We want to build a six-axis arc welding robot arm, complete with its welding gear and ready to stand on a shop floor. It's for fabricators who weld steel brackets and frames, run two shifts and can't find enough welders. Plan on 1,200 a year. This is a middle-of-the-market machine, so cost counts, but not at the price of downtime.

It carries 6 kg at the flange, torch and mount included, centred up to 100 mm off the flange's axis and 60 mm in front of it. Reach is 1,402 mm from the swing axis to the wrist centre. Work tables are 800 mm high, and the torch should come down on the work with the wrist at least 1.2 m out. Swing at least 150° to each side, at least 130°/s on the three big joints and 300°/s on the wrist, and repeat within ±0.1 mm. Keep the footprint on the floor within 700 mm square, and the arm under 180 kg without any stand or welding gear. There's spatter and grinding dust everywhere. It mustn't drop when the power fails, a runaway joint must stop before it tears its cables, and the 350 A welding current must never run through the robot. A wrecked arm should be swapped within a shift, without teaching every point again.

The arm has to bolt down with four M16 on a 300 mm square, like our other machines, and have an ISO 9409-1-40-4-M6 tool flange. Our existing cabinet feeds six motors with 200 V three-phase, 3.5 kW in all, and has 24 V for brakes. Wire comes from a drum or from a standard 300 mm spool with 20 kg on it. We're machine builders with a foundry nearby. Our mills travel 640 mm; the one longer machine takes light cuts only. There's money for two expensive moulds or dies, not more.

# The design

**1. Turn the payload into joint loads**

The load's centre lies 160 mm beyond the J5 axis (100 to the flange, 60 more) and 100 mm aside, a lever of 189 mm. That gives 6 × 9.81 × 0.189 = 11.1 N m. The wrist's own 3 kg at about 50 mm adds 1.5, so J4 and J5 must hold 12.6 N m. J6 holds 6 × 9.81 × 0.1 = 5.9 N m.

For the big joints I estimate 18 kg for the lower arm, 24 for the elbow with the wire feeder, 10 for the forearm and 3 for the wrist. With the arm level and stretched:

- J3: 9.81 × (10 × 0.43 + 3 × 0.71 + 6 × 0.85) = 113 N m. The feeder, 4.5 kg at about 0.34 m from J3, can add up to 15 in other poses, which makes 128.
- J2: 9.81 × (18 × 0.29 + 24 × 0.58 + 10 × 1.01 + 3 × 1.29 + 6 × 1.43) = 409 N m.

**2. Split the reach, and raise the shoulder**

J2 stands 160 mm ahead of J1, the lower arm is 580 long, and the wrist centre lies 650 ahead of J3 and 125 above it. Stretched, that is 160 + 580 + 662 = 1,402 mm.

With the flange pointing down, the nozzle's tip is 559 mm below the wrist centre. Over an 800 mm table the wrist centre is therefore at 1,359. Bolted to the floor, with J2 at 430, the arm would reach only 984 mm out there. A 500 mm pedestal puts J2 at 930 and the reach at 1,325.

The lower arm casting is 758 long, which our mills can't travel. Cutting it to 640 would cost 118 mm of reach, or hang the load farther from J3's smaller drive. I keep the length and cut its faces on the long machine. Aluminium suits the light cuts.

**3. Keep the feeder close and the wrist solid**

A feeder on the floor would push wire at least 1.68 m at full reach (1.402 out, 0.93 up), plus slack for the swing. Behind the elbow, it needs little more than a metre of torch cable. It adds about 25 N m to J2, which is affordable.

A hollow wrist would hide the 24 mm torch cable, but needs larger reducers at the far end of the arm. The size 17 unit at J6 has an 8 mm solid input. The cable runs outside, and can snag: its path must be tried in all poses, and a guide added where it catches.

**4. Size each drive**

| Joint | Must hold, N m | Motor, reduction | Gives, rated / peak, N m |
|---|---|---|---|
| J1 | acceleration only | 700 W, 135:1 | 241 / 604 |
| J2 | 409 | 1,200 W, 110:1 | 504 / 1,260 |
| J3 | 128 | 500 W, 120:1 | 152 / 381 |
| J4 | 12.6 | 150 W, 103:1 | 21 / 52 |
| J5 | 12.6 | 100 W, 80:1 | 16 / 34 |
| J6 | 5.9 | 100 W, 50:1 | 10 / 25 |

The motors total 2,750 W. J1 to J3 have cycloidal reducers rated at 490, 600 and 245 N m; the wrist has strain wave units rated at 39, 16 and 16. All carry their joint on their own main bearings, and J5 has a ball bearing on its other side as well. J5's motor can use its reducer's whole rating.

At full stretch the loaded arm has about 52 kg m² about J1 (each mass times its distance squared), so 604 N m brings it to 150°/s in about 0.23 s, turret and reel aside. J2 holds the arm within its rating, so I leave out a balancer.

Six M12 at 60 kN on an 86 mm circle clamp J2's carrier. At a friction of 0.1 they hold 6 × 60,000 × 0.043 × 0.1 = 1,550 N m, above the peak. A steel ring spreads their load on the aluminium.

The lower arm's flanks are 7 mm thick. Counting 70 mm of their height, 64 from the middle, J2's peak makes about 21 MPa.

**5. Put the wrist motors in the forearm**

A 95 mm motor on the J5 axis, outside its reducer, would end about 150 mm from the centre plane. Lying in the forearm, both motors drive by toothed belts under side covers, and the forearm ends at 70 mm each side. J6's belt turns a cross shaft on the J5 axis and a mitre pair. J5 therefore turns J6 slightly, and the controller must correct it.

**6. Give the harness somewhere to wind**

Fourteen leads and a gas hose, packed to 28 mm, rise through the hollow J1 reducer. If the 203 mm upright run took all 170°, it would twist by 837°/m; the cable allows 360. A loose loop on a tray in the base winds like a clock spring and takes 120°. The remaining 50° makes 246°/m.

A conduit with sliding ends carries eleven of them past J2 and J3. The leads of J5 and J6 unplug in the elbow.

**7. Stop a runaway**

J1 has a padded steel pin that meets a lug in the base at 170.5°. At full speed it must take roughly 200 J, by bending. It is replaced through the base's hatch. J2 and J3 have urethane buffers. J3's peak torque puts 381 / 0.103 = 3.7 kN on its buffer. At 170°/s the forearm, wrist and load bring about 34 J as well, so the force will be higher; it has still to be worked out for the buffer, its boss and the elbow's lug.

With buffers 24 mm high at the rear and 30 at the front, a full-speed overrun of J2 would load the lower arm to about 150 MPa, and sand-cast A356 yields at about 165 even when heat-treated to T6. J2's buffers are therefore 48 and 60 high, with about two thirds of the section. That makes them a third as stiff. The load goes with the square root of the stiffness, and falls to about 150 × √(1/3) = 87 MPa; the arm still needs the heat treatment. The taller buffers cost 17° of range, and J2 keeps 145° forward of upright and 83° back.

**8. Keep welding current out**

The feeder's frame stands on a 24 mm nylon base. The spool runs on an acetal sleeve inside ABS shells, and its wire guide is nylon. The sleeve's steel core carries 200 N × 0.121 m = 24 N m and is bolted to phenolic laminate, clear of the steel reel arm.

**9. Make an arm replaceable**

Two 12 mm shoulder screws, 236 apart, locate the base on the pedestal. With 0.03 play in each hole, the arm can turn by 0.06 / 236 to each side, or ±0.36 mm at full reach. Reamed 4 mm holes on both sides of J1 to J5 take a gauge at zero; J6 uses the flange's dowel.

**Making it**

- Base: sand-cast iron, since weight here costs no motor torque. Turret, lower arm, elbow, forearm and wrist body: sand-cast A356, heat-treated to T6. Dies for these would break the tooling budget. The castings have mostly 1.5° draft, and mostly 3 mm of stock on machined faces.
- The two expensive tools go to pieces used twice per robot, 2,400 a year each: a die-cast forearm cover and a moulded reel shell. Each fits both of its places.
- Pedestal and reel stand: S235 plate and box tube, welded.
- Other covers, steel brackets and steel plates: laser-cut, bent or rolled where needed. Gaskets: die-cut NBR.
- Spur gears: 42CrMo4, turned, hobbed and hardened. Shafts, tubes, gear case and flange: turned, then milled or drilled where needed.
- Bought: motors with brakes and absolute encoders, reducers, bearings, seals, belts, mitre gears, connectors, feeder and torch with shock sensor.

**Assembly and service**

1. Weld and paint the pedestal.
2. Bolt the J1 reducer and stop pin into the turret, and this onto the base from below. Add the cable tube, thread the harness, lay its loop and close the tray.
3. Anchor the pedestal to the floor and set the base on it with the shoulder screws, then the M16s. Lower the J1 motor through the turret's top opening.
4. Fit the lower arm with the J2 reducer, then the J2 motor. Do the same with the elbow and J3.
5. Fit the J4 drive and roll tube, then the bare forearm, while a driver can still run along it to the root screws.
6. Fit the wrist, its reducers, and the motors on slotted plates. Lay on the belts and draw the motors back to tension them.
7. Connect the leads, grease, close the covers, set the zeros, and add torch, feeder and reel.

Grease plugs are reached from outside, J1's drain through the hatch. The encoders' back-up cells come out on their own lid.

**Check against the brief**

- Payload 6 kg: met on static torque at full stretch, with estimated link masses. The torch and its mount sit farther out than the brief's point, but at about 2.3 kg they load J5 with only 2.3 × 9.81 × 0.32 = 7 N m.
- Reach 1,402 mm: met. Over the table: met, 1,325 mm.
- Swing 150°: met by the joint and its harness, 170° each way; missed with the drum conduit and weld cable, which still lack a loop for it.
- Speed: to be tested. The drives are set for 150, 160 and 170°/s, and 340, 340 and 520°/s at the wrist. J4's motor must then turn at 5,850 rpm, which its maker has to confirm.
- Repeatability ±0.1 mm: to be tested. Backlash in J1's spur pair alone is 0.2 / 86 / 31.5 × 1,402 = 0.10 mm of lost motion at full reach. The reducers' share must be added to it; if the sum is too much, the pair needs a closer mesh.
- Footprint: met, 600 mm square. The connector box overhangs it at the rear. The floor plate must be anchored through its four holes before any joint is driven: J2's peak is 1,260 N m, and about 270 kg on a half width of 0.3 m resist tipping with only about 800.
- Arm mass: met on the estimate of 155 kg; weigh the first.
- Bolt pattern, tool flange and cabinet power: met, with four M16 on a 300 mm square, four M6 on a 40 mm circle, and 2,750 W of the 3,500. The six brakes' current must still be summed against the 3 A of the 24 V rail.
- Wire: missed from both sources. The drum's conduit has no loop for J1's swing, nor for the elbow's travel with J2 and J3. The reel takes the 300 mm spool and its 20 kg, but the conduit from its guide to the feeder is still to be laid out, so that it follows J2 and J3. Neither is in the model that follows, and both must then be tested.
- Spatter and dust: to be tested. Joints have seals and the main covers gaskets.
- Power failure: brakes on all six motors; holding to be tested.
- Runaway: to be tested on J1 to J3 with the harness alone. Missed on J1 to J3 with the drum conduit and weld cable, which a runaway can tear before the joint meets its stop, as long as they lack their loop. Missed on J4 to J6, which have only the controller's limits. They need hard stops, set within what the torch cable and leads bear, which will keep J4 and J6 to less than 180° each way. How far that cable can wind must be tried first. These stops aren't in the model that follows, and the robot can't be released without them.
- Current isolation: to be tested, including the bought torch.
- Swap within a shift: to be tested. Tight seams may need touching up. The zero gauge's play at each joint adds to the ±0.36 mm, and isn't worked out yet.
- Two shifts without downtime: not shown. The life of the reducers, belts, harness and castings must be worked out for the welding cycle, and the harness run to its end on a rig.
- Cost: not costed. Pieces, tools and hours must be added up for 1,200 a year before release.

Weak spots: the conduit's radius falls to about 65 mm at J2, where its guard bears 55. The drum conduit and weld cable still need a loop that follows J1's whole swing and the elbow's travel; its length, and what it hangs from, have to be worked out.

design.py (build123d, millimetres) builds the pieces and their assembly, and ends with product, the parts list, where each made piece names the folder of its shop programs. Its other words: bodies: what moves as one, the first standing still; joins: how the copies of a body hold; joints: a tree, each at 0 in the pose drawn; holds_by: the pair that keeps a setting, or hand, or load; couples: gears, screws, belts and cables; cables: drawn only; order: each copy with the way it comes from, and how far; show: about six seconds of the product at work; stands: false if it is held, hung or bolted down; mounted: what a wall, door or bench holds; carries: the load of its use; yearly: how many are made in a year; spec: the ratings, loads, sizes and flows of such a product; drives: what moves each axis; tools: tool points with their payload; unit: two parts of one bought reducer or screw. Part 1 of 5:

FILE: design.py
"""Six-axis arc welding robot, 6 kg payload and 1,402 mm reach, on its pedestal with feeder, reel holder and torch."""

import functools
import math
from bisect import bisect
from itertools import accumulate

from build123d import *


X, Y, Z = Vector(1, 0, 0), Vector(0, 1, 0), Vector(0, 0, 1)


def at(x, y, z, way=Z, turn=0):
    """A place on a face: its own z points out of the face, along way."""
    across = Y if abs(way.X) > 0.99 else (X - way * way.X).normalized()
    return Plane((x, y, z), across, way).location * Rot(0, 0, turn)


def ring(place, circle, angles, start=0):
    """Places on a bolt circle: so many at even steps, or at these angles."""
    angles = [start + 360 * k / angles for k in range(angles)] if isinstance(angles, int) else angles
    return [place * Rot(0, 0, a) * Pos(circle / 2, 0, 0) for a in angles]


def grid(place, xs, ys):
    return [place * Pos(x, y, 0) for x in xs for y in ys]


def lifted(places, height):
    return [p * Pos(0, 0, height) for p in places]


def flipped(places, depth=0):
    """The places on the other side of a wall of this depth."""
    return [p * Pos(0, 0, -depth) * Rot(180, 0, 0) for p in places]


def placed(frame, places):
    return [frame * p for p in places]


def polar(radius, angle):
    return radius * math.cos(math.radians(angle)), radius * math.sin(math.radians(angle))


# ---------------------------------------------------------------- axes and pose

PEDESTAL_H = 500
J2_AHEAD, J2_HIGH, ARM_L, J4_HIGH, FOREARM_L, WRIST_L = 160, 430, 580, 125, 650, 100
LEAN, RISE, PITCH = 45, 36, 120  # lower arm back from upright, forearm above level, wrist down from straight

# Each link is drawn in a frame of its own, as it stands with the lower arm upright and the forearm level, pointing to -x.
FLOOR = Location()
BASE = TURRET = Pos(0, 0, PEDESTAL_H)
ARM = TURRET * Pos(-J2_AHEAD, 0, J2_HIGH) * Rot(0, LEAN, 0)
ELBOW = ARM * Pos(0, 0, ARM_L) * Rot(0, RISE - LEAN, 0)
FOREARM = ELBOW * Pos(-FOREARM_L, 0, J4_HIGH)
WRIST = FOREARM * Rot(0, -PITCH, 0)
FLANGE = WRIST * Pos(-WRIST_L, 0, 0) * Rot(0, -90, 0)

# ---------------------------------------------------------------- shop sizes

DRAFT, STOCK = 1.5, 3  # of the sand castings
THREAD = {3: 0.5, 4: 0.7, 5: 0.8, 6: 1, 8: 1.25, 10: 1.5, 12: 1.75, 16: 2}
CLEAR = {3: 3.4, 4: 4.5, 5: 5.5, 6: 6.6, 8: 9, 10: 11, 12: 13.5, 16: 18}
HEAD = {3: 5.5, 4: 7, 5: 8.5, 6: 10, 8: 13, 10: 16, 12: 18, 16: 24}
SINK = {3: 6.5, 4: 8, 5: 10, 6: 11, 8: 15, 10: 18, 12: 20}
GLAND, FACE_GLAND = (1.6, 2.7), 1.55  # depth and width of the groove for an O-ring cord of 2, which it squeezes by 20%; its depth in a flat face
SLIP, WIDE_SLIP = 0.03, 0.08  # play of a pilot, under and over 100 across; it is taken off the shaft
GASKET_T, GASKET_SET = 1, 0.8  # the flat gaskets of the covers, free and squeezed


# ---------------------------------------------------------------- bought drives

# AC servo motors. square: flange; circle, screw: its holes; stator, brake, encoder: lengths of the three sections
J1_MOTOR = dict(watts=700, torque=2.23, square=80, pilot=70, circle=90, screw=6, flange=8, shaft=19, out=33, key=6, stator=84, brake=32, encoder=24, grams=3600)
J2_MOTOR = dict(watts=1200, torque=5.73, square=130, pilot=110, circle=145, screw=8, flange=12, shaft=22, out=55, key=6, stator=74, brake=30, encoder=20, grams=7200)
J3_MOTOR = dict(watts=500, torque=1.59, square=80, pilot=70, circle=90, screw=6, flange=8, shaft=16, out=35, key=5, stator=74, brake=32, encoder=24, grams=3000)
J4_MOTOR = dict(watts=150, torque=0.477, square=40, pilot=30, circle=46, screw=4, flange=5, shaft=8, out=25, key=3, stator=62, brake=27, encoder=18, grams=820)
WRIST_MOTOR = dict(watts=100, torque=0.318, square=40, pilot=30, circle=46, screw=4, flange=5, shaft=8, out=25, key=3, stator=50, brake=27, encoder=18, grams=700)
# Cycloidal reducers, z from the carrier's face. flange: from, to; body: the case below the flange; pilot: the case above it
J1_GEAR = dict(ratio=31.5, rated=490, carrier=160, bore=68, body=186, od=222, pilot=190, flange=(30, 48), long=72, circle=206, screws=8, screw=8, bolt=10, grams=14600)
J2_GEAR = dict(ratio=110, rated=600, carrier=126, bore=38, body=156, od=190, pilot=160, flange=(27, 45), long=76, circle=175, screws=16, screw=6, bolt=12, grams=9300, web=8)
J3_GEAR = dict(ratio=120, rated=245, carrier=112, bore=30, body=124, od=146, pilot=124, flange=(20, 38), long=62, circle=135, screws=16, screw=5, bolt=8, grams=4700)
# Strain wave units, z from the face that seats. flange: from, to; back, front: diameter and end of the case; out: diameter and face of the output; deep: its threads
# J4 and J6 are closed units. J5 is the short, open kind, whose wave generator comes loose: the robot gives it a shaft, two bearings and a lid.
J4_GEAR = dict(size=25, ratio=50, rated=39, od=115, flange=(0, 9), back=(90, -27.5), front=(90, 18), out=(76, 21), circle=102, screws=12, screw=4, bolts=(57, 12), deep=6, grams=2050)
J5_GEAR = dict(size=17, ratio=50, rated=16, od=80, flange=(-4, 0), back=(62, -4), front=(62, 20), out=(46, 23), circle=71, screws=8, screw=3, bolts=(31, 6), deep=8, grams=510, mouth=44)
J6_GEAR = dict(size=17, ratio=50, rated=16, od=80, flange=(0, 10), back=(60, -20), front=(61, 24), out=(50, 26), circle=70, screws=8, screw=4, bolts=(40, [30, 60, 120, 150, 300, 330]), deep=8, grams=850)

# ---------------------------------------------------------------- base

BASE_R, BASE_H, BASE_WALL, BASE_PARTING = 184, 178, 9, 8
FOOT_HALF, FOOT_T, FOOT_BOLT = 178, 20, 150
BOX_END, BOX_HALF, BOX_TOP, PANEL_T = 335, 122, 147, 3
DECK_LOW, DECK_TOP, DECK_R = 47, 70, 100
BAND_R, BAND_LOW, BAND_TOP, BAND_T, BAND_SPAN, BAND_SCREW_Z = 178, 150, 180, 1.5, 320, 162
HATCH_SPAN, HATCH_LOW, HATCH_TOP, HATCH_T = 48, 25, 102, 2
J1_SEAT = at(0, 0, DECK_TOP - 3)
J1_TUBE_D, J1_TUBE_BORE, J1_TUBE_FLANGE, J1_TUBE_ENDS = 45, 39, 72, (-6, 152)
FOOT_BOLTS = grid(at(0, 0, FOOT_T), (-FOOT_BOLT, FOOT_BOLT), (-FOOT_BOLT, FOOT_BOLT))
FOOT_PINS = grid(at(0, -165, FOOT_T), (-118, 118), (0,))
FIT_BOLT = (12, 25, 10, 16)  # the locating bolts, ISO 7379: shoulder and its length, thread and its length
J1_BOLTS = ring(at(0, 0, DECK_LOW, -Z), 130, 9)
J1_TUBE_SCREWS = ring(at(0, 0, DECK_LOW, -Z), 60, 4, 45)
BASE_DRAINS = ring(at(0, 0, 62), 244, [40, 95, 150, 210, 285, 320])  # they also take the screws that hold it on the mill
J1_DRAIN_IN, J1_DRAIN_OUT, J1_DRAIN_TURN = 29, 127, Rot(0, 0, -100)  # the grease of J1 leaves under the reducer, by a plug behind the hatch
J1_DRAIN = J1_DRAIN_TURN * at(J1_DRAIN_OUT, 0, DECK_LOW + 10, X)
PANEL_SEAT = at(BOX_END, 0, (BOX_TOP + BASE_PARTING) / 2, X)
PANEL = PANEL_SEAT * Pos(0, 0, GASKET_SET)
PANEL_SCREWS = grid(PANEL_SEAT, (-108, 0, 108), (-58, 58))
BAND_SCREWS = [Rot(0, 0, a) * at(-BAND_R, 0, BAND_SCREW_Z, -X) for a in range(-150, 151, 30)]
JUNCTION = at(272, 85, BOX_TOP)
JUNCTION_SCREWS = grid(JUNCTION, (-30, 30), (-40,))
HOSE_BRACKET = at(275, -88, BASE_PARTING, -Z)
HOSE_BRACKET_SCREWS = grid(HOSE_BRACKET, (-25, 25), (0,))
TRAY_D, TRAY_T, TRAY = 310, 1.5, at(0, 0, 4, -Z)  # it closes the base, and the harness's loop slides on it
TRAY_SCREWS, TRAY_DRAINS = ring(TRAY, 296, 4, 45), ring(FLOOR, 260, 4)
WAY_HALF, WAY_FLOOR, SILL_X, SILL_R = 45, 19, 134, 6  # the harness's way from the box to the tray
BOX_WALL, LEAD_HOLE, BOX_MOUTH = 10, 25, (-98, 98, 29, 126)
SHELL_28 = dict(flange=50.8, holes=(-19.85, 19.85), screw=3, back=40, thread=44)  # MS3102, for signals and for the welding supply's control
SHELL_36 = dict(flange=63.5, holes=(-24.6, 24.6), screw=4, back=51, thread=57)  # MS3102, for the motors
AIR_PORT, CONTROL_PORT, GAS_PORT = (at(x, y, BASE_PARTING, -Z) for x, y in ((309, -45), (294, 20), (254, 70)))
BASE_CLIP = at(232, 10, BASE_PARTING + BOX_WALL, Z, 90)
EARTH = at(JUNCTION.position.X, JUNCTION.position.Y, BASE_PARTING + BOX_WALL + 2, Z, -55)  # tools reach it through the hole in the roof
OUTER_EARTH, PANEL_EARTH, TOOTHED_T = at(118, 165, FOOT_T), PANEL * at(-32, -38, 0, -Z), 0.7
HATCH = Pos(0, 0, BASE_PARTING) * Pos(0, -BASE_R, 0) * Rot(-DRAFT, 0, 0) * Pos(0, BASE_R, -BASE_PARTING)
HATCH_SCREWS = [HATCH * Rot(0, 0, a) * at(0, -BASE_R, z, -Y) for a in (-19.5, 19.5) for z in (HATCH_LOW + 8, HATCH_TOP - 9)]

# ---------------------------------------------------------------- turret

DISC_R, DISC_LOW, DISC_T = 180, 182, 14
TBOX_FRONT, TBOX_REAR, TBOX_SIDE, TBOX_FAR, TBOX_TOP, TURRET_WALL = -103, 82, -187, 42, 326, 8
TBOX_BEVEL = ((-103, 286), (-52, TBOX_TOP + STOCK))
CHEEK_NEAR, CHEEK_FAR, CHEEK_R, RIB_T = 23, 100, 108, 16
TAIL_END, TAIL_HALF, TAIL_TOP = 206, 36, 246
SKIRT_R, SKIRT_LOW = 114, DECK_TOP - 3 + J1_GEAR["flange"][1]
J1_MODULE, J1_WHEEL_Z, J1_PINION_Z, J1_FACE, J1_WHEEL_LOW = 2, 86, 20, 16, 151
J1_OFFSET, J1_ANGLE, J1_MOTOR_Z, J1_CEILING = J1_MODULE * (J1_WHEEL_Z + J1_PINION_Z) / 2, -83.5, 184, 169
J1_MOTOR_XY = polar(J1_OFFSET, J1_ANGLE)
J1_MOTOR_AT = at(*J1_MOTOR_XY, J1_MOTOR_Z, -Z, -90)
J1_BEARING, J1_SEAL = (55, 72, 9), (J1_TUBE_D, 62, 8)  # over the wheel: bore, outside, width
J1_SWEEP_R = 163  # the bosses that hang in the drum reach no further, and clear its cored wall by 7
J1_BOSS, STOP_BOSS_HALF = (2 * (J1_SWEEP_R - J1_OFFSET), 52), 30
J1_STOP_R, J1_LUG, LUG_ROOT = 140, (120, 9, 105), 152  # the lug in the drum: from this radius, half width, top; where it widens into the wall
J1_STOP = at(J1_STOP_R, 0, DISC_LOW - J1_BOSS[1] + 2, -Z)
PIN_ROOT, PIN_COLLAR, PIN_SHANK, PIN_PAD = (24, 52), 4, (20, 46), 28  # J1's stop pin: diameter and length of its root and shank
PIN_SCREW, PIN_SCREW_SINK = at(J1_STOP_R, 0, TAIL_TOP), 9  # it holds the pin from above
BUNDLE, CLIP_SPACER, TBOX_BACK = 28, 13, TBOX_FAR - 12  # the fifteen leads, packed
TURRET_CLIP = at(BUNDLE / 2 + 9, TBOX_BACK, 252, -Y)  # it holds them on the J1 axis
J1_FILL = at(-15, 62, DISC_LOW + DISC_T)
J2_SEAT = at(-J2_AHEAD, CHEEK_NEAR, J2_HIGH, -Y)
J2_WALL, J2_RING_T, J2_MOTOR_Y = 15, 5, 58
J2_MOTOR_AT = at(-J2_AHEAD, J2_MOTOR_Y, J2_HIGH, -Y, -90)
J2_RING_AT = at(-J2_AHEAD, CHEEK_NEAR + J2_WALL, J2_HIGH, Y)
J2_BOLTS = ring(J2_RING_AT, 86, 6)
J2_FILL = at(-J2_AHEAD - CHEEK_R, J2_MOTOR_Y - 10, J2_HIGH, -X)  # grease goes in here, through the reducer and out at the arm's hub
EYE_Z = 331
EYES = [at(45, -190, EYE_Z, Z, 55), at(62, 106, EYE_Z, Z, 10)]
DISC_HOLES = ring(at(0, 0, DISC_LOW + DISC_T), 324, [50, 125, 193, 207, 305])  # they take the screws that hold it on the mill, and then plugs
TBOX_OUTLINE = [(-99, DISC_LOW + 1), (78, DISC_LOW + 1), (78, TBOX_TOP), (-52, TBOX_TOP), (-99, 286)]
TBOX_SCREWS = [at(x, TBOX_SIDE, z, -Y) for x, z in ((-90, 192), (66, 192), (18, 317), (-90, 281))]
TBOX_WINDOW = [(-81, 203), (57, 203), (57, 280), (10, 280), (4, 309), (-52, 309), (-81, 274)]
TBOX_LID, TBOX_MOUTH = (-51, 77, -172, 2), (-44, 58, -156, -18)
TBOX_LID_SCREWS = grid(at(0, 0, TBOX_TOP), (-41, 67), (-7,)) + grid(at(0, 0, TBOX_TOP), (-43, 17), (-165,))
REAR_BUFFER, REAR_PLATE, REAR_PAD = at(66, -109, TBOX_TOP), (32, 124, 4), (32, 62, 48)  # J2's rear stop stands on the box's thick rear wall
REAR_BUFFER_SCREWS = grid(REAR_BUFFER, (2,), (-55, 55))
TAIL = at(TAIL_END, 0, 214, X)
TAIL_SCREWS = grid(TAIL, (-21, 21), (-20, 20))
POST_FOOT = at(6, 150, DISC_LOW + DISC_T + 6)
POST_SCREWS = grid(POST_FOOT, (-39, 39), (0,))
J2_LEAD_PORT = at(-140, CHEEK_FAR, 260, Y)
CONDUIT_D, CONDUIT_Y, CONDUIT_HOLE, CONDUIT_SPARE = 36, -138, 44, 40  # each end stands this far in its box, and slides
CONDUIT_FLANGE, CONDUIT_FLANGE_T, CONDUIT_SCREWS, CONDUIT_RIB = 52, 6, 56, 1.5  # a holder's rib lies between two turns of the conduit
BEVEL_WAY = Vector(TBOX_BEVEL[0][1] - TBOX_BEVEL[1][1], 0, TBOX_BEVEL[1][0] - TBOX_BEVEL[0][0]).normalized()
TURRET_PORT = at(-77, CONDUIT_Y, TBOX_BEVEL[0][1] - (-77 - TBOX_BEVEL[0][0]) * BEVEL_WAY.X / BEVEL_WAY.Z, BEVEL_WAY)
FRONT_BUFFER, FRONT_TILT, BUTTRESS_W = (40, 60, 10, 16), 28, 54  # J2's front stop: diameter, height, thread, stud; it meets the arm's flank squarely
J2_FRONT_STOP = Pos(-119, -92, 245) * Rot(0, FRONT_TILT, 0) * at(0, 0, 0, -X)

# ---------------------------------------------------------------- lower arm

ARM_HUB_R, ARM_TOP_R, ARM_WALL, ARM_PARTING = 98, 80, 7, 98
ARM_FACE, ARM_SEAT, ARM_COVER, CHANNEL_HALF = -112, -163, (138, 464), 31
ARM_HUB_Y, ARM_J3_Y = CHEEK_NEAR - J2_GEAR["flange"][1], -85
# along the arm, half width, inner and outer face (as distances from the centre plane)
ARM_ROWS = [(-ARM_HUB_R, 98, 56, 119), (12, 97, 56, 123), (60, 88, 56, 141), (105, 76, 60, 160), (150, 70, 66, 166), (300, 68, 72, 166),
            (440, 69, 82, 166), (485, 71, 84, 159), (530, 76, 84, 139), (570, 80, 84, 122), (ARM_L + ARM_TOP_R, 80, 84, 118)]
ARM_COVER_SCREWS = [at(x, ARM_SEAT, z, -Y) for x in (-42, 42) for z in (151, 301, 451)]
HOLDERS = [at(0, ARM_FACE, z, -Y) for z in (277, 325)]
HOLDER_H, HOLDER_EAR = ARM_FACE - CONDUIT_Y, 4
HOLDER_HOLES = grid(at(0, 0, HOLDER_H), (-25, 25), (0,))
J3_SEAT = at(0, ARM_J3_Y - 3, 0, Y)
J3_STRIPS, STRIP_SIZE, STRIP_T = [at(way * 34, ARM_FACE + 1, way * 15, -Y) for way in (1, -1)], (19, 61), 5  # steel, let into the arm under the bolts' heads
STRIP_HOLES = grid(FLOOR, (0,), (-21, 0, 21))
J3_BOLTS = [strip * hole for strip in J3_STRIPS for hole in STRIP_HOLES]
ARM_VENT = at(-48, ARM_FACE + 1, -18, -Y)
ARM_PLUGS = [at(x, ARM_FACE + 1, z, -Y) for x, z in ((-34, -40), (30, 44), (-30, 46), (-8, -42))]
HUB_DRAINS = [at(0, ARM_FACE, z, -Y) for z in (0, ARM_L)]
# J3's stops: two buffers on the arm's inner face look along the joint's turn, and each meets a radial lug of the elbow squarely.
# The drive's peak makes 3.7 kN there
J3_RANGE, J3_STOP_R, J3_STOP_ANGLE, J3_STOP_Y, J3_STOP_GAP = (-80, 100), 103, 43, -70, 1.5
J3_BUFFER, J3_BUFFER_H, J3_BOSS_L, J3_LUG_L = (34, 24), 32, 26, 48
J3_STOP_FACES = [Rot(0, 180 - way * J3_STOP_ANGLE, 0) * at(0, J3_STOP_Y, J3_STOP_R, -X * way, 90) for way in (-1, 1)]
J3_STOPS = placed(Pos(0, 0, ARM_L), lifted(J3_STOP_FACES, -J3_BUFFER_H))
J3_LUGS = [Rot(0, -end, 0) * face for end, face in zip(J3_RANGE, lifted(J3_STOP_FACES, J3_STOP_GAP))]

# ---------------------------------------------------------------- elbow

ELBOW_NEAR, ELBOW_FAR, ELBOW_R, ELBOW_TOP, ELBOW_REAR, ELBOW_WALL = ARM_J3_Y - 3 + J3_GEAR["flange"][1], 82, 82, 212, 58, 7
ELBOW_SIDE, ELBOW_NOSE, NOSE_R, NOSE_BORE, J3_MOTOR_Y = -173, -100, 80, 132, 35
ELBOW_OUTLINE = [(-94, 108), (92, 128), (90, 217), (-82, 243), (-96, 180)]
ELBOW_SCREWS = [at(x, ELBOW_SIDE, z, -Y) for x, z in ((-84, 119), (76, 137), (80, 209), (-75, 232))]
J3_MOTOR_AT = at(0, J3_MOTOR_Y, 0, -Y, 90)
J3_LEAD_PORT, FEEDER_PORT = at(22, ELBOW_FAR, 136, Y), at(22, ELBOW_FAR, 168, Y)
J3_PLUGS = ring(at(0, J3_MOTOR_Y, 0, Y), 100, [0, 90, 180])  # their holes also take the screws that hold it on the mill
NOSE = at(ELBOW_NOSE, 0, J4_HIGH, -X)
NOSE_SCREWS = ring(NOSE, 146, 8, 22.5)
FEEDER_PAD = at(-2, 0, ELBOW_TOP)
FEEDER_PAD_SCREWS = grid(FEEDER_PAD, (-25, 25), (-28, 28))
PORT_WAY = Vector(20, 0, -186).normalized()
SIDE_DRAFT = 1.8
ELBOW_PORT = at(-24, CONDUIT_Y, 114.2, PORT_WAY) * Rot(-SIDE_DRAFT, 0, 0)
PLUG_PLATE = at(18, ELBOW_NEAR - STOCK - ELBOW_WALL, 160, -Y)  # the leads of J5 and J6 are unplugged here
PLUG_PLATE_SCREWS, COUPLINGS = grid(PLUG_PLATE, (-18, 12), (42,)), grid(PLUG_PLATE, (-12, 12), (12, -12))
COUPLING_SLOT, COUPLING_NUT_T = 12.4, 3

# ---------------------------------------------------------------- forearm and wrist

FORK_HALF, FORK_END, FORE_HALF, FORE_TIP_R, FORE_ROOT_R, FORE_CROWN = 42, 104, 54, 50, 53, 3
ROOT_X, ROOT_T, ROOT_R, ROOT_PILOT, ROOT_CIRCLE, COVER_END = 400, 14, 73, 112, 134, 370
FORK_SEAT, LEDGE_Y, WINDOW = 48, 41, (182, 346, 23)
J5_SEAT = at(0, FORK_SEAT, 0, -Y)
CARRIER_SEAT, CARRIER_PILOT, CARRIER_D = at(0, -FORK_SEAT, 0, -Y), 43, 66
CARRIER_SCREWS = ring(CARRIER_SEAT, 56, 4, 45)
ROOT_SCREWS = ring(at(ROOT_X - ROOT_T, 0, 0, -X), ROOT_CIRCLE, [a + b for a in (0, 90, 180, 270) for b in (-12, 12)])
LEAD_PLATE, LEAD_PLATE_T = at(ROOT_X + 3, 0, 0, X), 3  # it holds the leads where their twist ends
LEAD_PLATE_SCREWS = ring(LEAD_PLATE, 101, 2)
COVER_HOLES = [(x, z) for x in (62, 208, 356) for z in (-41.5, 41.5)]
BELT_PITCH, BELT_W, SMALL_PULLEY, BIG_PULLEY, J5_BELT, J6_BELT = 3, 6, 20, 32, 170, 216  # HTD 3M
J6_MOTOR_X = (J6_BELT - SMALL_PULLEY) * BELT_PITCH / 2
J5_RUN = (J5_BELT - (SMALL_PULLEY + BIG_PULLEY) / 2) * BELT_PITCH / 2
J5_MOTOR_X = J5_RUN - ((BIG_PULLEY - SMALL_PULLEY) * BELT_PITCH / (2 * math.pi)) ** 2 / (2 * J5_RUN)
J5_MOTOR_AT, J6_MOTOR_AT = at(J5_MOTOR_X, LEDGE_Y, 0, Y), at(J6_MOTOR_X, -LEDGE_Y, 0, -Y)
PLATE_HOLES = ((-14, 14), (-29, 29))
WRIST_R, WRIST_HALF, NECK_R, WRIST_WEB = 46, 41, 40, (21, 27)
J6_SEAT = at(-62, 0, 0, -X, -90)
J5_BOLTS = ring(at(0, WRIST_WEB[1], 0, Y), *J5_GEAR["bolts"])
WRIST_PLUGS = [at(0, -6, way.Z * WRIST_R, way) for way in (Z, -Z)]  # grease in and out, on both sides of the mitre gears


def case_screws(seat, gear, height, way=1):
    """The screw places of a reducer's flange, at a height over its seat; way -1 if they go in from below."""
    return [p * Rot(0, 0 if way > 0 else 180, 0) for p in ring(seat * Pos(0, 0, height), gear["circle"], gear["screws"], 180 / gear["screws"])]


def large(motor):
    return motor["square"] > 40


def motor_screws(place, motor, height=0):
    """The screw places of a motor's flange, which look back along the motor."""
    return [p * Rot(0, 180, 0) for p in ring(place * Pos(0, 0, -height), motor["circle"], 4 if large(motor) else 2, 45)]


# ---------------------------------------------------------------- roll joint, wrist drives

CASE_FLANGE, CASE_L, CASE_NECK, J4_PLATE_T = 35, 48, 118, 8
J4_SEAT = NOSE * Pos(0, 0, CASE_L)
J4_MODULE, J4_WHEEL_Z, J4_PINION_Z = 0.8, 64, 31  # the pinion passes the motor's seat
J4_OFFSET = J4_MODULE * (J4_WHEEL_Z + J4_PINION_Z) / 2
J4_BORE, J4_INPUT, J4_INPUT_END, J4_WHEEL_T, J4_INPUT_CIRCLE = 29, 42, -34.5, 8, 35.5
J4_MOTOR_AT = NOSE * Pos(J4_OFFSET, 0, -J4_PLATE_T) * Rot(0, 0, -90)
J4_PLATE_ANGLES, J4_PLATE_CIRCLE = (62, 135, 225, 298), 112
J4_PLUGS = [Rot(0, 0, a) * at(NOSE_R, 0, 11, X) for a in (90, 270)]  # grease in and out, on the gear case
ROLL_START, ROLL_WEB, ROLL_END = CASE_FLANGE + 2, CASE_L + J4_GEAR["out"][1], FOREARM_L - ROOT_X + ELBOW_NOSE
ROLL_WEB_T, GUIDE_D, GUIDE_BORE, GUIDE_END = 11, 28, 25, -14  # the cable tube's bushes leave 21, and a motor's plug passes beside three leads in 19
OUTPUT_RING, J5_LID_RING, J6_GROOVE = {"J4": 42, "J5": 39}, 50, -12  # bores of the O-rings on the outputs' faces and under J5's lid; where J6's lies on its pilot
J1_WEB = 10
J1_INPUT_D, J1_INPUT_TOP, J1_WHEEL_BORE, J1_WHEEL_CIRCLE = 66, J1_WHEEL_LOW - DECK_TOP + 3, 60, 73
J1_JOURNAL = J1_CEILING - DECK_TOP + 3
INPUT_WEB, INPUT_L = 20, {"J2": 107, "J3": 93}
PLATE_T, PULLEY_Y, PULLEY_HUB, PULLEY_L, SHAFT_D = 4, 52, 5.5, 14.5, 8
KEY, KEY_L, KEY_TOP, KEYWAY = 3, 12, SHAFT_D / 2 + 1.2, SHAFT_D / 2 + 1.4  # DIN 6885, in every hub of the wrist drives
BELT_Y = PULLEY_Y + PULLEY_HUB + 1 + (BELT_W + 1) / 2
MITRE_MODULE, MITRE_Z, MITRE_L, MITRE_SCREW_Z = 1.5, 20, 30, 25
CROSS_AT = at(0, 0, 0, -Y)
CROSS_SEAL = (SHAFT_D, 16, 7)  # between the two bearings, with its lip to the gears
WRIST_RACE, WRIST_SEAL, WRIST_SEAL_DEEP = (40, 52, 7), (40, 50, 5), 12.5  # the seal lies behind the bearing, with its lip to the gears
SHAFT_RACE = (SHAFT_D, 19, 6)
J5_HUB, J5_COLLAR, J5_LID_T, J5_KEY_L = (4, 14), 2, 2.5, 8  # the wave generator's hub, from the reducer's seat; a bearing lies on each side of it
FORE_COVER_R, FORE_COVER_H, FORE_COVER_WALL, FORE_COVER_SEAT = 49, 16 - GASKET_SET, 2.5, 6 - GASKET_SET

# ---------------------------------------------------------------- tool flange and torch

FLANGE_D, FLANGE_T, FLANGE_CIRCLE, FLANGE_RECESS = 50, 12, 40, 25  # ISO 9409-1-40-4-M6
FLANGE_HOLES, FLANGE_PIN = ring(FLOOR, FLANGE_CIRCLE, 4), ring(FLOOR, FLANGE_CIRCLE, [225])
POST_D, POST_L, POST_FLANGE, POST_FLANGE_D = 27, 85, 8, 56
BRACKET_T, BRACKET_W, BRACKET_OUT, BRACKET_LOW, TORCH_X = 20, 30, 110, 205, 157
POST_END_SCREWS = grid(at(0, 0, POST_L), (-7, 7), (0,))
SENSOR_SCREWS = [at(BRACKET_OUT, 0, z, X) for z in (160, 190)]
NECK_D, NECK_BEND_Z, NECK_BEND, NECK_BEND_R, NECK_OUT = 18, 308, 46, 60, 155

# ---------------------------------------------------------------- feeder, reel holder, pedestal

FEEDER_PLATE_T, FEEDER_NEAR, FEEDER_FAR, FEEDER_FRONT, FEEDER_REAR = 5, -43, ELBOW_FAR, -42, 176
FEEDER_Z = ELBOW_TOP + FEEDER_PLATE_T
FEEDER_SCREWS = grid(at(0, 0, FEEDER_Z), (100, 150), (-20, 30))
HOOK_T, HOOK_SCREWS = 8, [at(x, FEEDER_NEAR - FEEDER_PLATE_T, ELBOW_TOP - 20, -Y) for x in (138, 163)]
WIRE_WAY = Vector(-math.cos(math.radians(9)), 0, math.sin(math.radians(9)))
WIRE_LINE = at(0, -22, 338, WIRE_WAY)
REEL_POST, REEL_POST_WALL, REEL_POST_TOP, REEL_FOOT_T, REEL_ARM_T, INSULATOR_T, INSULATOR_CAP_T = 50, 3, 580, 8, 5, 12, 13
REEL_ARM_Y = POST_FOOT.position.Y - REEL_POST / 2
REEL_AXIS = at(76, REEL_ARM_Y - REEL_ARM_T, 545, Y)
INSULATOR = (-32, 36, -60, 33)
INSULATOR_HOLES = [(x, z) for x in (-22, 26) for z in (-50, 23)]
REEL_ARM_RISE, REEL_ARM_L, REEL_ARM_W = 39, 245, 88
SPINDLE_WASHER = (10.5, 30, 2.5)  # ISO 7093
SPINDLE_FOOT, SPINDLE_COLLAR, SPOOL_BORE, BRAKE_WASHER = 36, (84, 12), 50.5, (50.5, 62, 3)
CORE_SPIGOT, CORE_SHANK = (16, 6), (25, 146)  # the spindle's steel core: diameter and end, on each side of its foot
CORE_PIN, CORE_PIN_AT = (5, 40), at(0, 0, 80, Y)
BRAKE_SPRING = dict(wire=3, outer=58, active_coils=2, free_length=40, fitted_length=16)  # 60 N, which brakes the spool with 1 N m
WIRE_WINDOW, WINDOW_RISE = (54, 38), 58  # in each shell's rim: wide, deep; the wire runs straight from the spool through it to its guide
SHELL_EAR, SHELL_PEG, SHELL_CIRCLE = (188, 26), 3, 72  # three ears: out to this radius, wide
REEL_START, SPOOL_W, SPOOL_D, SPINDLE_D, SHELL_R, SHELL_T = 64, 103, 300, 50, 168, 2.5
SPOOL_START = REEL_START + SHELL_T + BRAKE_WASHER[2]
SHELL_SCREWS = ring(Rot(0, 0, -WINDOW_RISE) * Pos(0, 0, REEL_START), SHELL_CIRCLE, 3)
COLUMN, COLUMN_WALL, TOP_PLATE, TOP_PLATE_T, FLOOR_PLATE, FLOOR_PLATE_T = 400, 6, 446, 20, 600, 15
COLUMN_X = -6
ANCHORS = grid(at(COLUMN_X, 0, FLOOR_PLATE_T), (-250, 250), (-250, 250))
POWER_SOCKET, SIGNAL_SOCKET = grid(PANEL * Pos(0, 0, PANEL_T), (-68, -4), (0,))
HATCHWAY, BATTERY_WINDOW, BATTERY_LID_SIZE = PANEL * Pos(62, 0, PANEL_T), (67, 83), (78, 106)  # the cells come out through the panel, on their lid
BATTERY_LID, BATTERY_LID_HOLES = HATCHWAY * Pos(0, 0, GASKET_SET), ((-20, 20), (-46.5, 46.5))
BOARD_AT, BOARD_SIZE, BOARD_HOLES, STANDOFF_L = BATTERY_LID * Rot(0, 180, 0), (64, 80), ((-27, 27), (-35, 35)), 10
BOARD_PLUG, CELLS_X = (22, 0), (-20, 0)
AIR_FITTING_L, PLUG_L = 52, 66
HOSE_WEB_Y, HOSE_PORT = -112, at(272, -115, -22, -Y)

# ---------------------------------------------------------------- dowels and zero holes

# diameter, length, frame, and the places on the joint's face, which look out of the piece that the dowel is pressed into
PINS = {
    "J1 dowel": (8, 20, BASE, ring(J1_SEAT, 130, [20])),
    "J2 dowel": (10, 24, TURRET, ring(J2_SEAT, 86, 2, 30)),
    "J3 dowel": (8, 20, ARM * Pos(0, 0, ARM_L), grid(J3_SEAT, (0,), (-40, 40))),
    "Gear case dowel": (5, 12, ELBOW, ring(NOSE, 146, [180])),
    "Root dowel": (5, 12, FOREARM, ring(at(ROOT_X, 0, 0, X), ROOT_CIRCLE, [45])),
    "Torch bracket dowel": (4, 12, FLANGE, grid(at(0, 0, POST_L + 2), (0,), (-9, 9))),
    "Torch mount dowel": (4, 12, FLANGE, [at(BRACKET_OUT, y, z, X) for y, z in ((9, 154), (-9, 195))]),
    "Spindle dowel": (4, 12, TURRET, grid(REEL_AXIS, (0,), (12,))),
}
# Each axis has a reamed hole on both of its sides. They stand parallel and in line at its zero, and a gauge with two pins then fits them.
# The zero of J6 is the flange's dowel, gauged from the wrist's hole.
ZERO_D, ZERO_DEEP, J1_ZERO, J2_ZERO, J3_ZERO = 4, 6, Rot(0, 0, 135), Rot(0, 30, 0), Rot(0, -20, 0) * Pos(0, 0, -78.5)
ZEROS = {
    "base": [J1_ZERO * at(BASE_R - 3, 0, 130, X)],
    "turret": [J1_ZERO * at(DISC_R, 0, DISC_LOW + 5, X), Pos(-J2_AHEAD, 0, J2_HIGH) * J2_ZERO * at(-CHEEK_R, 35, 0, -X)],
    "arm": [J2_ZERO * at(3.5 - ARM_HUB_R, -48, 0, -X), Pos(0, 0, ARM_L) * J3_ZERO * at(0, ARM_FACE, 0, -Y)],
    "elbow": [J3_ZERO * at(0, ELBOW_NEAR - STOCK, 0, -Y)],
    "gear case": [at(0, -NOSE_R, 26, -Y)], "roll tube": [at(0, -ROOT_R, ROLL_WEB + 5, -Y)],
    "forearm": [at(0, -FORK_SEAT, FORE_TIP_R)], "wrist": [at(0, -25, WRIST_R - 1)],
}


# ---------------------------------------------------------------- sculpted bodies

def section(x, y0, y1, z0, z1, n, mid, slope, side):
    """The outline across X at x: y0 to y1 wide at height mid, z0 to z1 high. n: 2 an ellipse, 3 full, 6 nearly square; (above, below) if they differ. Both halves lean in from mid by slope, the draft."""
    y, half, edges = (y0 + y1) / 2, (y1 - y0) / 2, []
    for high, power in zip((z1 - mid, z0 - mid), n if isinstance(n, tuple) else (n, n)):
        if abs(high) < 1e-6:
            edges.append(Edge.make_line((x, y1, mid), (x, y0, mid)))
            continue
        lean = min(slope * abs(high), 0.6 * half)
        turns = [k * math.pi / 400 for k in range(401)]
        rise = [abs(math.sin(t)) ** (2 / power) if 0 < k < 400 else 0 for k, t in enumerate(turns)]
        fine = [Vector(x, y + (half - lean * r) * math.copysign(abs(math.cos(t)) ** (2 / power), math.cos(t)), mid + high * r) for t, r in zip(turns, rise)]
        run = [0, *accumulate((b - a).length for a, b in zip(fine, fine[1:]))]
        spots = [(bisect(run, s := run[-1] * k / 12) - 1, s) for k in range(1, 12)]
        points = [fine[0], *(fine[i] + (fine[i + 1] - fine[i]) * ((s - run[i]) / (run[i + 1] - run[i])) for i, s in spots), fine[-1]]
        ways = [Vector(0, -lean, way * high).normalized() * (run[-1] / 12) for way in (1, -1)]
        edges.append(Edge.make_spline(points, ways, parameters=list(range(13)), scale=False))
    return Wire([edges[side < 0], Edge.make_line((x, y0, mid), (x, y1, mid))] if side else edges)


def rounded(s, depth, how):
    """Rows that close the end s over depth: a "dome", a barrel about "y" or "z" (which narrows at its tip, for draft), or "flat" with an edge of that radius."""
    x, y0, y1, z0, z1, n, mid = s
    y, out = (y0 + y1) / 2, []
    for f in (0.12, 0.2, 0.3, 0.4, 0.5, 0.6, 0.7, 0.8, 0.87, 0.93, 0.97, 0.99, 1):
        fy, fz = {"dome": (f, f), "y": (1, f), "z": (f, 1 - (1 - f) ** 4 * 1.3), "flat": (1, 1)}[how]
        edge = abs(depth) * (1 - f) * (how == "flat")
        out.append((x + depth * (1 - math.sqrt(1 - f * f)), y + (y0 - y) * fy + edge, y + (y1 - y) * fy - edge, mid + (z0 - mid) * fz + edge, mid + (z1 - mid) * fz - edge, n, mid))
    return out


def even(rows):
    """Rows at even steps, on curves that pass through the given ones and never overshoot them: a loft through uneven sections bulges."""
    flat = [(*r[:5], *(r[5] if isinstance(r[5], tuple) else (r[5], r[5])), r[6]) for r in rows]
    steps = [math.hypot(b[0] - a[0], max(abs(v - u) for u, v in zip(a[1:5], b[1:5]))) for a, b in zip(flat, flat[1:])]
    rates = [[(v - u) / h for u, v in zip(a, b)] for a, b, h in zip(flat, flat[1:], steps)]
    slopes = [rates[0], *([2 * p * q / (p + q) if p * q > 0 else 0 for p, q in zip(a, b)] for a, b in zip(rates, rates[1:])), rates[-1]]
    out, count = [], min(max(round(sum(steps) / 15), 20), 40)
    for i in range(count):
        s, k = i * sum(steps) / (count - 1), 0
        while k < len(steps) - 1 and s > steps[k]:
            s, k = s - steps[k], k + 1
        t, h = s / steps[k], steps[k]
        r = [(1 + 2 * t) * (1 - t) ** 2 * a + t * (1 - t) ** 2 * h * p + t * t * (3 - 2 * t) * b + t * t * (t - 1) * h * q for a, b, p, q in zip(flat[k], flat[k + 1], slopes[k], slopes[k + 1])]
        out.append((*r[:5], (r[5], r[6]), r[7]))
    return out


def laid(rows, wall, start, end, past):
    rows = [(*r[:5], r[5] if len(r) > 5 else 2.5, r[6] if len(r) > 6 else (r[3] + r[4]) / 2) for r in rows]
    if wall:
        slope = lambda k, i: (rows[min(k + 1, len(rows) - 1)][i] - rows[max(k - 1, 0)][i]) / (rows[min(k + 1, len(rows) - 1)][0] - rows[max(k - 1, 0)][0])
        rows = [(r[0], *(r[i] + wall * math.hypot(1, slope(k, i)) * (1 if i % 2 else -1) for i in range(1, 5)), *r[5:]) for k, r in enumerate(rows)]
    for way, how in ((1, start), (-1, end)):
        first, rest = (rows[0], rows[1:]) if way > 0 else (rows[-1], rows[-2::-1])
        first = (first[0] + way * (wall if how else -past * bool(wall)), *first[1:])
        rows = ((rounded(first, way * max(how[0] - wall, 1), how[1]) if how else [first]) + rest)[::way]
    return even(rows)


def body(rows, wall=0.0, start=None, end=None, side=0, past=1.0, draft=1.5, at=Plane.XY):
    """A smooth solid along X through rows (x, y0, y1, z0, z1, n, mid); n and mid may be left off; mid = z0 (a flat bottom) is for solid bodies with square or dome ends only.
    start, end: (depth, "dome", "y", "z" or "flat") closes that end inside the first or last x, round or with an edge radius, and the next row lies further in than depth; None cuts it square and leaves it open.
    With wall: the room inside, which runs past an open end. side: 1 or -1 gives only what lies above or below mid; a room then reaches 1 past it, so that a half shell is the one less the other. at: where X, Y and Z lie."""
    rows = [(*r[:6], r[6] - side * bool(wall)) for r in laid(rows, wall, start, end, past)]
    near = [(rows[max(k - 1, 0)], rows[min(k + 1, len(rows) - 1)]) for k in range(len(rows))]
    steep = [min(math.hypot(1, max(abs(b[1] - a[1]), abs(b[2] - a[2])) / (b[0] - a[0])), 4) for a, b in near]
    return Solid.make_loft([at * section(*r, math.tan(math.radians(draft)) * s, side) for r, s in zip(rows, steep)])


# ---------------------------------------------------------------- outlines and plain bodies

def belt(circles):
    """The face inside a belt laid anticlockwise round circles (x, y, radius); a negative radius is an inside corner."""
    runs = []
    for (x0, y0, r0), (x1, y1, r1) in zip(circles, [*circles[1:], circles[0]]):
        a = math.atan2(y1 - y0, x1 - x0) - math.acos((r0 - r1) / math.hypot(x1 - x0, y1 - y0))
        runs.append((Vector(x0 + r0 * math.cos(a), y0 + r0 * math.sin(a)), Vector(x1 + r1 * math.cos(a), y1 + r1 * math.sin(a))))
    edges = []
    for (a, b), (c, _) in zip(runs, [*runs[1:], runs[0]]):
        edges.append(Edge.make_line(a, b))
        if (c - b).length > 1e-6:
            edges.append(Edge.make_tangent_arc(b, (b - a).normalized(), c))
    return Face(Wire(edges))


def corners(points, radius=0, grow=0):
    """The face inside corners (x, y) or (x, y, radius), anticlockwise, rounded, and grown all round."""
    circles = []
    for p, q, s in zip([points[-1], *points], points, [*points[1:], points[0]]):
        u, v = (Vector(*p[:2]) - Vector(*q[:2])).normalized(), (Vector(*s[:2]) - Vector(*q[:2])).normalized()
        way, sine = math.copysign(1, v.cross(u).Z), math.sin(math.radians(u.get_angle(v)) / 2)
        r = q[2] if len(q) > 2 else radius
        grown = max(r + way * grow, min(r, 3))
        centre = Vector(*q[:2]) + (u + v).normalized() * ((grown - way * grow) / sine)
        circles.append((centre.X, centre.Y, way * grown))
    return belt(circles)


def oblong(x0, x1, y0, y1, radius=0):
    return corners([(x0, y0), (x1, y0), (x1, y1), (x0, y1)], radius)


def centred(size, radius=0, grow=0):
    x, y = (v / 2 + grow for v in size)
    return oblong(-x, x, -y, y, radius)


def disc(d, x=0, y=0):
    return Pos(x, y) * Face(Wire.make_circle(d / 2))


def side(y):
    """The sketch plane at y whose own x and y are the link's x and z; it looks to -y."""
    return Plane.XZ.offset(-y)


def slab(face, plane, amount, draft=0, edge=0):
    """A sketch extruded from a plane, with draft and a rounded far edge."""
    with BuildPart() as part:
        extrude(plane * face, abs(amount), dir=plane.z_dir * math.copysign(1, amount)) if not draft else \
            extrude(plane * face if amount > 0 else -(plane * face), abs(amount), taper=draft)
        if edge:
            fillet(part.faces().sort_by(Axis(plane.origin, plane.z_dir * amount))[-1].edges(), edge)
    return part.part


def block(x0, x1, y0, y1, z0, z1, radius=0):
    return slab(oblong(x0, x1, y0, y1, radius), Plane.XY.offset(z0), z1 - z0)


def spun(profile, place=FLOOR):
    """A revolve about the z of a place; the profile is (radius, z) or (radius, z, corner radius), anticlockwise."""
    with BuildPart() as part:
        revolve(Plane.XZ * corners(profile), Axis.Z)
    return place * part.part


def rod(place, d, z0, z1):
    return spun([(0, z0), (d / 2, z0), (d / 2, z1), (0, z1)], place)


def blend(part, radius, where=lambda middle: True):
    """Rounds the inside corners that the last feature has made."""
    fillet([e for e in part.edges(Select.NEW) if where(e.center())], radius)


# ---------------------------------------------------------------- machined features
# Each one is cut from the piece being built, and noted in its list of cuts, from which the programs are written.

CUTS = []


def piece(build):
    @functools.cache
    @functools.wraps(build)
    def built(*sizes):
        CUTS.clear()
        part = build(*sizes)
        part.cuts = list(CUTS)
        return part
    return built


def cut(kind, places, tool, **sizes):
    places = places if isinstance(places, list) else [places]
    CUTS.append(dict(kind=kind, places=places, **sizes))
    add([p * tool for p in places], mode=Mode.SUBTRACT)


def faced(place, x0, x1, y0, y1, stock=STOCK + 2):
    """An open face, flat from x0 to x1 and y0 to y1 of its place."""
    cut("face", place, block(x0, x1, y0, y1, 0, stock), box=(x0, x1, y0, y1), stock=stock)


def pocketed(place, x0, x1, y0, y1, radius, depth, over=0):
    cut("pocket", place, block(x0, x1, y0, y1, -depth, over, radius), box=(x0, x1, y0, y1), radius=radius, depth=depth, over=over)


def bored(places, d, depth, core=0, lead=0, over=0, fit=False):
    """A flat-bottomed bore or spot face. core: the hole that is there before; lead: its chamfer; over: stock above the place."""
    mouth = [(d / 2, -lead), (d / 2 + lead, 0)] if lead else [(d / 2, over)]
    cut("bore", places, spun([(0, -depth), (d / 2, -depth), *mouth, (0, over)]), d=d, depth=depth, core=core, lead=lead, over=over, fit=fit)


def rimmed(place, d, outer, depth):
    """A round rim or spigot, cut from outside."""
    cut("rim", place, spun([(d / 2, -depth), (outer / 2, -depth), (outer / 2, 1), (d / 2, 1)]), d=d, outer=outer, depth=depth)


def flanked(seats, size, d=20):
    """A flat seat on the side of a boss, cut by the flank of an end mill that comes from +y."""
    half, deep = size[0] / 2, size[1] + 2
    floors = [Plane(Plane(seat * Pos(0, 0, d / 2)).origin - Y * (size[1] / 2), Plane(seat).z_dir, Y).location for seat in seats]
    cut("slot", floors, slab(belt([(0, -half - 4, d / 2), (0, half + 4, d / 2)]), Plane.XY, deep), width=d, length=2 * half + 8 + d, depth=deep)


CARBIDE_POINT, JIG_POINT = 0.18, 0.3  # length of a drill's point over its diameter: 140 and 118 degrees


def drill_point(d, depth, point):
    return [(0, -depth - point * d), (d / 2, -depth)]


def drilled(places, d, depth, over=0, ream=False, blind=False, point=CARBIDE_POINT):
    tip = drill_point(d, depth, point) if blind else [(0, -depth - 0.5), (d / 2, -depth - 0.5)]
    cut("ream" if ream else "drill", places, spun([*tip, (d / 2, over), (0, over)]), d=d, depth=depth, over=over, blind=blind)


def sunk(places, m, depth, sink):
    """Clearance holes with counterbores for socket screws."""
    drilled(places, CLEAR[m], depth)
    bored(places, SINK[m], sink)


def tapped(places, m, depth, through=False, over=0, pitch=None, deep=0, point=CARBIDE_POINT):
    """deep: how far the core hole runs on, as a passage."""
    pitch = pitch or THREAD[m]
    core, deep = round(m - pitch, 1), deep or depth + 3 * pitch
    tip = [(0, -depth - 0.5), (m / 2, -depth - 0.5)] if through else [*drill_point(core, deep, point), (core / 2, -depth), (m / 2, -depth)]
    cut("tap", places, spun([*tip, (m / 2, over), (0, over)]), d=m, pitch=pitch, core=core, depth=depth, deep=deep, over=over, blind=not through)


def dowelled(name, frame=FLOOR, second=False):
    """The reamed holes of a set of dowels, in the piece that holds them or in the second one; frame: where that piece lies in their link."""
    d, length, _, places = PINS[name]
    drilled(local(frame, flipped(places) if second else places), d, length / 2 + 1.5, ream=True, blind=True)


def zeroed(places, depth=ZERO_DEEP, over=2, point=JIG_POINT):
    drilled(places, ZERO_D, depth, over, ream=True, blind=True, point=point)


# ---------------------------------------------------------------- base: grey iron

@functools.cache
def base_skin():
    parting = Plane.XY.offset(BASE_PARTING)
    with BuildPart() as skin:
        add(slab(disc(2 * BASE_R), parting, BASE_H - BASE_PARTING, DRAFT))
        add(slab(oblong(0, BOX_END + STOCK + 3, -BOX_HALF, BOX_HALF, 12), parting, BOX_TOP - BASE_PARTING, DRAFT, 6))
        blend(skin, 5, lambda middle: middle.Z > BASE_PARTING + 1)
        feet = oblong(-FOOT_HALF, FOOT_HALF, -FOOT_HALF, FOOT_HALF, 26)
        add(slab(feet, parting, FOOT_T + 2 - BASE_PARTING, DRAFT, 3))
        blend(skin, 2.5, lambda middle: middle.Z > BASE_PARTING + 1)
        add(slab(feet, parting, -BASE_PARTING - STOCK, DRAFT))
    return skin.part

@functools.cache
def base_room():
    lean = (BASE_H - 20) * math.tan(math.radians(DRAFT))
    with BuildPart() as room:
        add(spun([(0, DECK_TOP + STOCK), (DECK_R + 8, DECK_TOP + STOCK, 6), (150, 16, 6), (BASE_R - BASE_WALL, 16, 6), (BASE_R - BASE_WALL - lean - 1, BASE_H + 10), (0, BASE_H + 10)]))
        lug = [(-BASE_R, LUG_ROOT - BASE_R - J1_LUG[1]), (-LUG_ROOT, -J1_LUG[1], 12), (-J1_LUG[0], -J1_LUG[1])]
        add(slab(corners([*lug, *((p[0], -p[1], *p[2:]) for p in lug[::-1])], 3), Plane.XY, J1_LUG[2]), mode=Mode.SUBTRACT)  # J1's stop meets it at 170.5 degrees
        add(rod(J1_DRAIN, 18, -25, 0), mode=Mode.SUBTRACT)
        add(spun([(0, -10), (152, -10), (DECK_R, DECK_LOW - STOCK, 10), (0, DECK_LOW - STOCK)]))
        add(rod(FLOOR, J1_TUBE_D - 6, 0, 100))
        box = slab(oblong(-BOX_HALF + 12, BOX_HALF - 12, BASE_PARTING + BOX_WALL, BOX_TOP - BOX_WALL, 8), Plane.YZ.offset(120), BOX_END - 134)
        add(box - rod(FLOOR, 2 * BASE_R, 0, BASE_H) - rod(EARTH, 15, -4, 2))
        add(slab(oblong(*BOX_MOUTH, 12), Plane.YZ.offset(BOX_END - 20), 40))
        add(slab(oblong(-WAY_HALF, WAY_HALF, WAY_FLOOR, 62, 10), Plane.YZ.offset(92), 108))  # way of the harness
        sill = [(92, 0), (SILL_X, 0), (SILL_X, WAY_FLOOR, SILL_R), (150, WAY_FLOOR), (150, 40), (92, 40)]
        add(slab(corners(sill), side(WAY_HALF), 2 * WAY_HALF))  # its sill is round, for J1's loop slides on it
        add(slab(oblong(-48, 48, HATCH_LOW + 14, HATCH_TOP - 12, 12), side(-160), 40))
    return room.part


def socket_screws(place, shell):
    return grid(place, shell["holes"], shell["holes"])


@piece
def make_base():
    with BuildPart() as base:
        add(base_skin())
        add(base_room(), mode=Mode.SUBTRACT)
        faced(at(0, 0, 0, -Z), -FOOT_HALF - 4, FOOT_HALF + 4, -FOOT_HALF - 4, FOOT_HALF + 4)
        bored(at(0, 0, 0, -Z), TRAY_D + 2, TRAY.position.Z, core=270)
        tapped(TRAY_SCREWS, 4, 8)
        bored(at(0, 0, DECK_LOW, -Z), 160, 0, core=J1_TUBE_D - 6, over=STOCK + 1)
        bored(at(0, 0, DECK_LOW, -Z), J1_TUBE_D + 1, DECK_TOP - DECK_LOW + 4, core=J1_TUBE_D - 6, fit=True)
        bored(at(0, 0, DECK_LOW, -Z), J1_TUBE_D + 1 + 2 * GLAND[0], GLAND[1], core=J1_TUBE_D - 6, lead=0.3, fit=True)
        drilled(J1_BOLTS, CLEAR[10], DECK_TOP + STOCK - DECK_LOW)
        tapped(J1_TUBE_SCREWS, 5, 10)
        tapped(HOSE_BRACKET_SCREWS, 6, BOX_WALL, through=True)
        drilled(flipped([BASE_CLIP], BOX_WALL), CLEAR[6], BOX_WALL)
        tapped(AIR_PORT, 16, BOX_WALL, through=True, pitch=1.5)
        bored(CONTROL_PORT, SHELL_28["back"] + 1, BOX_WALL + 1, core=1)
        tapped(socket_screws(CONTROL_PORT, SHELL_28), 3, BOX_WALL, through=True)
        drilled([GAS_PORT, JUNCTION], LEAD_HOLE, BOX_WALL)
        bored(at(0, 0, DECK_TOP), 2 * DECK_R + 20, 0, core=J1_TUBE_D - 6, over=STOCK + 1)
        bored(at(0, 0, DECK_TOP), J1_GEAR["carrier"], 3, core=J1_TUBE_D - 6, lead=0.5, fit=True)
        rimmed(at(0, 0, BASE_H), 2 * BAND_R, 2 * BAND_R + 20, BASE_H - BAND_LOW)
        bored(FOOT_BOLTS, 36, 0, over=3)
        drilled(flipped(FOOT_BOLTS, FOOT_T), CLEAR[16], FOOT_T + 2)
        bored([*FOOT_PINS, OUTER_EARTH], 20, 0, over=3)
        drilled(flipped(FOOT_PINS, FOOT_T), FIT_BOLT[0], FOOT_T + 2, ream=True)
        tapped(flipped([OUTER_EARTH], FOOT_T), 8, FOOT_T + 2, through=True)
        dowelled("J1 dowel")
        drilled(J1_DRAIN_TURN * J1_SEAT * Pos(J1_DRAIN_IN, 0, 0), 8, 10, blind=True)
        tapped(J1_DRAIN, 10, 12, pitch=1, deep=J1_DRAIN_OUT - J1_DRAIN_IN + 1, point=JIG_POINT)
        zeroed(ZEROS["base"], 5)
        tapped(JUNCTION_SCREWS, 5, 10, through=True)
        drilled(BASE_DRAINS, 9, 48)
        for way in (Z, -Z):  # the panel's face is milled from both sides
            pocketed(at(BOX_END, 0, PANEL.position.Z - way.Z, way), 0, 22, -BOX_HALF - 14, BOX_HALF + 14, 10, 0, 72)
        tapped(PANEL_SCREWS, 5, 9)
        bored(EARTH, 16, 0, over=3)  # bare, as are the other earth faces
        tapped(flipped([EARTH], BOX_WALL + 2), 6, BOX_WALL + 4, through=True)
        tapped(BAND_SCREWS, 4, 9, through=True)
        tapped(HATCH_SCREWS, 4, 11, through=True, over=0.5)
    return base.part


# ---------------------------------------------------------------- turret: cast aluminium

def cheek_outline(grow=0):
    return belt([(-J2_AHEAD, J2_HIGH, CHEEK_R + grow), (-160, DISC_LOW + 6, 8 + grow), (-62, DISC_LOW + 6, 8 + grow)])


def buttress():
    """It carries J2's front stop, on the box's front wall and the disc"""
    seat, half = Plane(J2_FRONT_STOP), BUTTRESS_W / 2
    foot = slab(oblong(seat.origin.X - 11, TBOX_FRONT + 9, seat.origin.Y - half - 2, seat.origin.Y + half + 2, 5), Plane.XY.offset(DISC_LOW), seat.origin.Z + half - DISC_LOW, DRAFT)
    return foot.split(seat, Keep.BOTTOM)


@functools.cache
def turret_skin():
    parting, (low, high) = Plane.XY.offset(DISC_LOW), TBOX_BEVEL
    with BuildPart() as cheek:
        add(slab(cheek_outline(), side(CHEEK_FAR), CHEEK_FAR - CHEEK_NEAR + 2 * STOCK))
        fillet(cheek.edges().filter_by(Plane.XZ), 6)
        rib = belt([(-J2_AHEAD, J2_HIGH, CHEEK_R - 7), (-62, DISC_LOW + 10, 5), (120, DISC_LOW + 10, 5), (117, 238, 8)])
        add(slab(rib, side(CHEEK_FAR - 2), RIB_T))
        blend(cheek, 5, lambda middle: middle.Y < CHEEK_FAR - RIB_T)
        split(bisect_by=Plane.XY.offset(DISC_LOW + 4))
    with BuildPart() as skin:
        add(slab(oblong(TBOX_FRONT, TBOX_REAR, TBOX_SIDE - STOCK - 4, TBOX_FAR, 10), parting, TBOX_TOP + STOCK - DISC_LOW, DRAFT))
        split(bisect_by=Plane((low[0], 0, low[1]), z_dir=BEVEL_WAY), keep=Keep.BOTTOM)
        tail = corners([(40, -150), (152, -88, 40), (TAIL_END + STOCK + 2, -TAIL_HALF - 2), (TAIL_END + STOCK + 2, TAIL_HALF + 2), (152, 88, 40), (40, 88)], 8)
        add(slab(tail, parting, TAIL_TOP - DISC_LOW, DRAFT, 4))
        blend(skin, 3.5, lambda middle: middle.Z > DISC_LOW + 1)
        add(slab(disc(2 * DISC_R), parting, DISC_T, DRAFT, 6))
        blend(skin, 3, lambda middle: middle.Z > DISC_LOW + 1)
        add(cheek.part)
        for eye, foot in zip(EYES, (292, DISC_LOW + 4)):
            add(Pos(eye.position.X, eye.position.Y, 0) * spun([(0, foot), (13 + (EYE_Z - foot) * 0.03, foot), (13, EYE_Z + STOCK), (0, EYE_Z + STOCK)]))
        add(slab(oblong(-46, 58, 125, 174, 22), Plane.XY.offset(DISC_LOW + 4), DISC_T + 2 + STOCK, DRAFT))  # pad of the reel post
        add(slab(disc(2 * SKIRT_R + 4), parting, SKIRT_LOW - STOCK - DISC_LOW, DRAFT))
        add(slab(disc(J1_BOSS[0], *J1_MOTOR_XY), parting, -J1_BOSS[1], DRAFT, 3))
        add(slab(oblong(SKIRT_R - 20, J1_SWEEP_R - 1, -STOP_BOSS_HALF, STOP_BOSS_HALF, 14), parting, -J1_BOSS[1], DRAFT))  # boss of the stop pin
        add(buttress())
    return skin.part
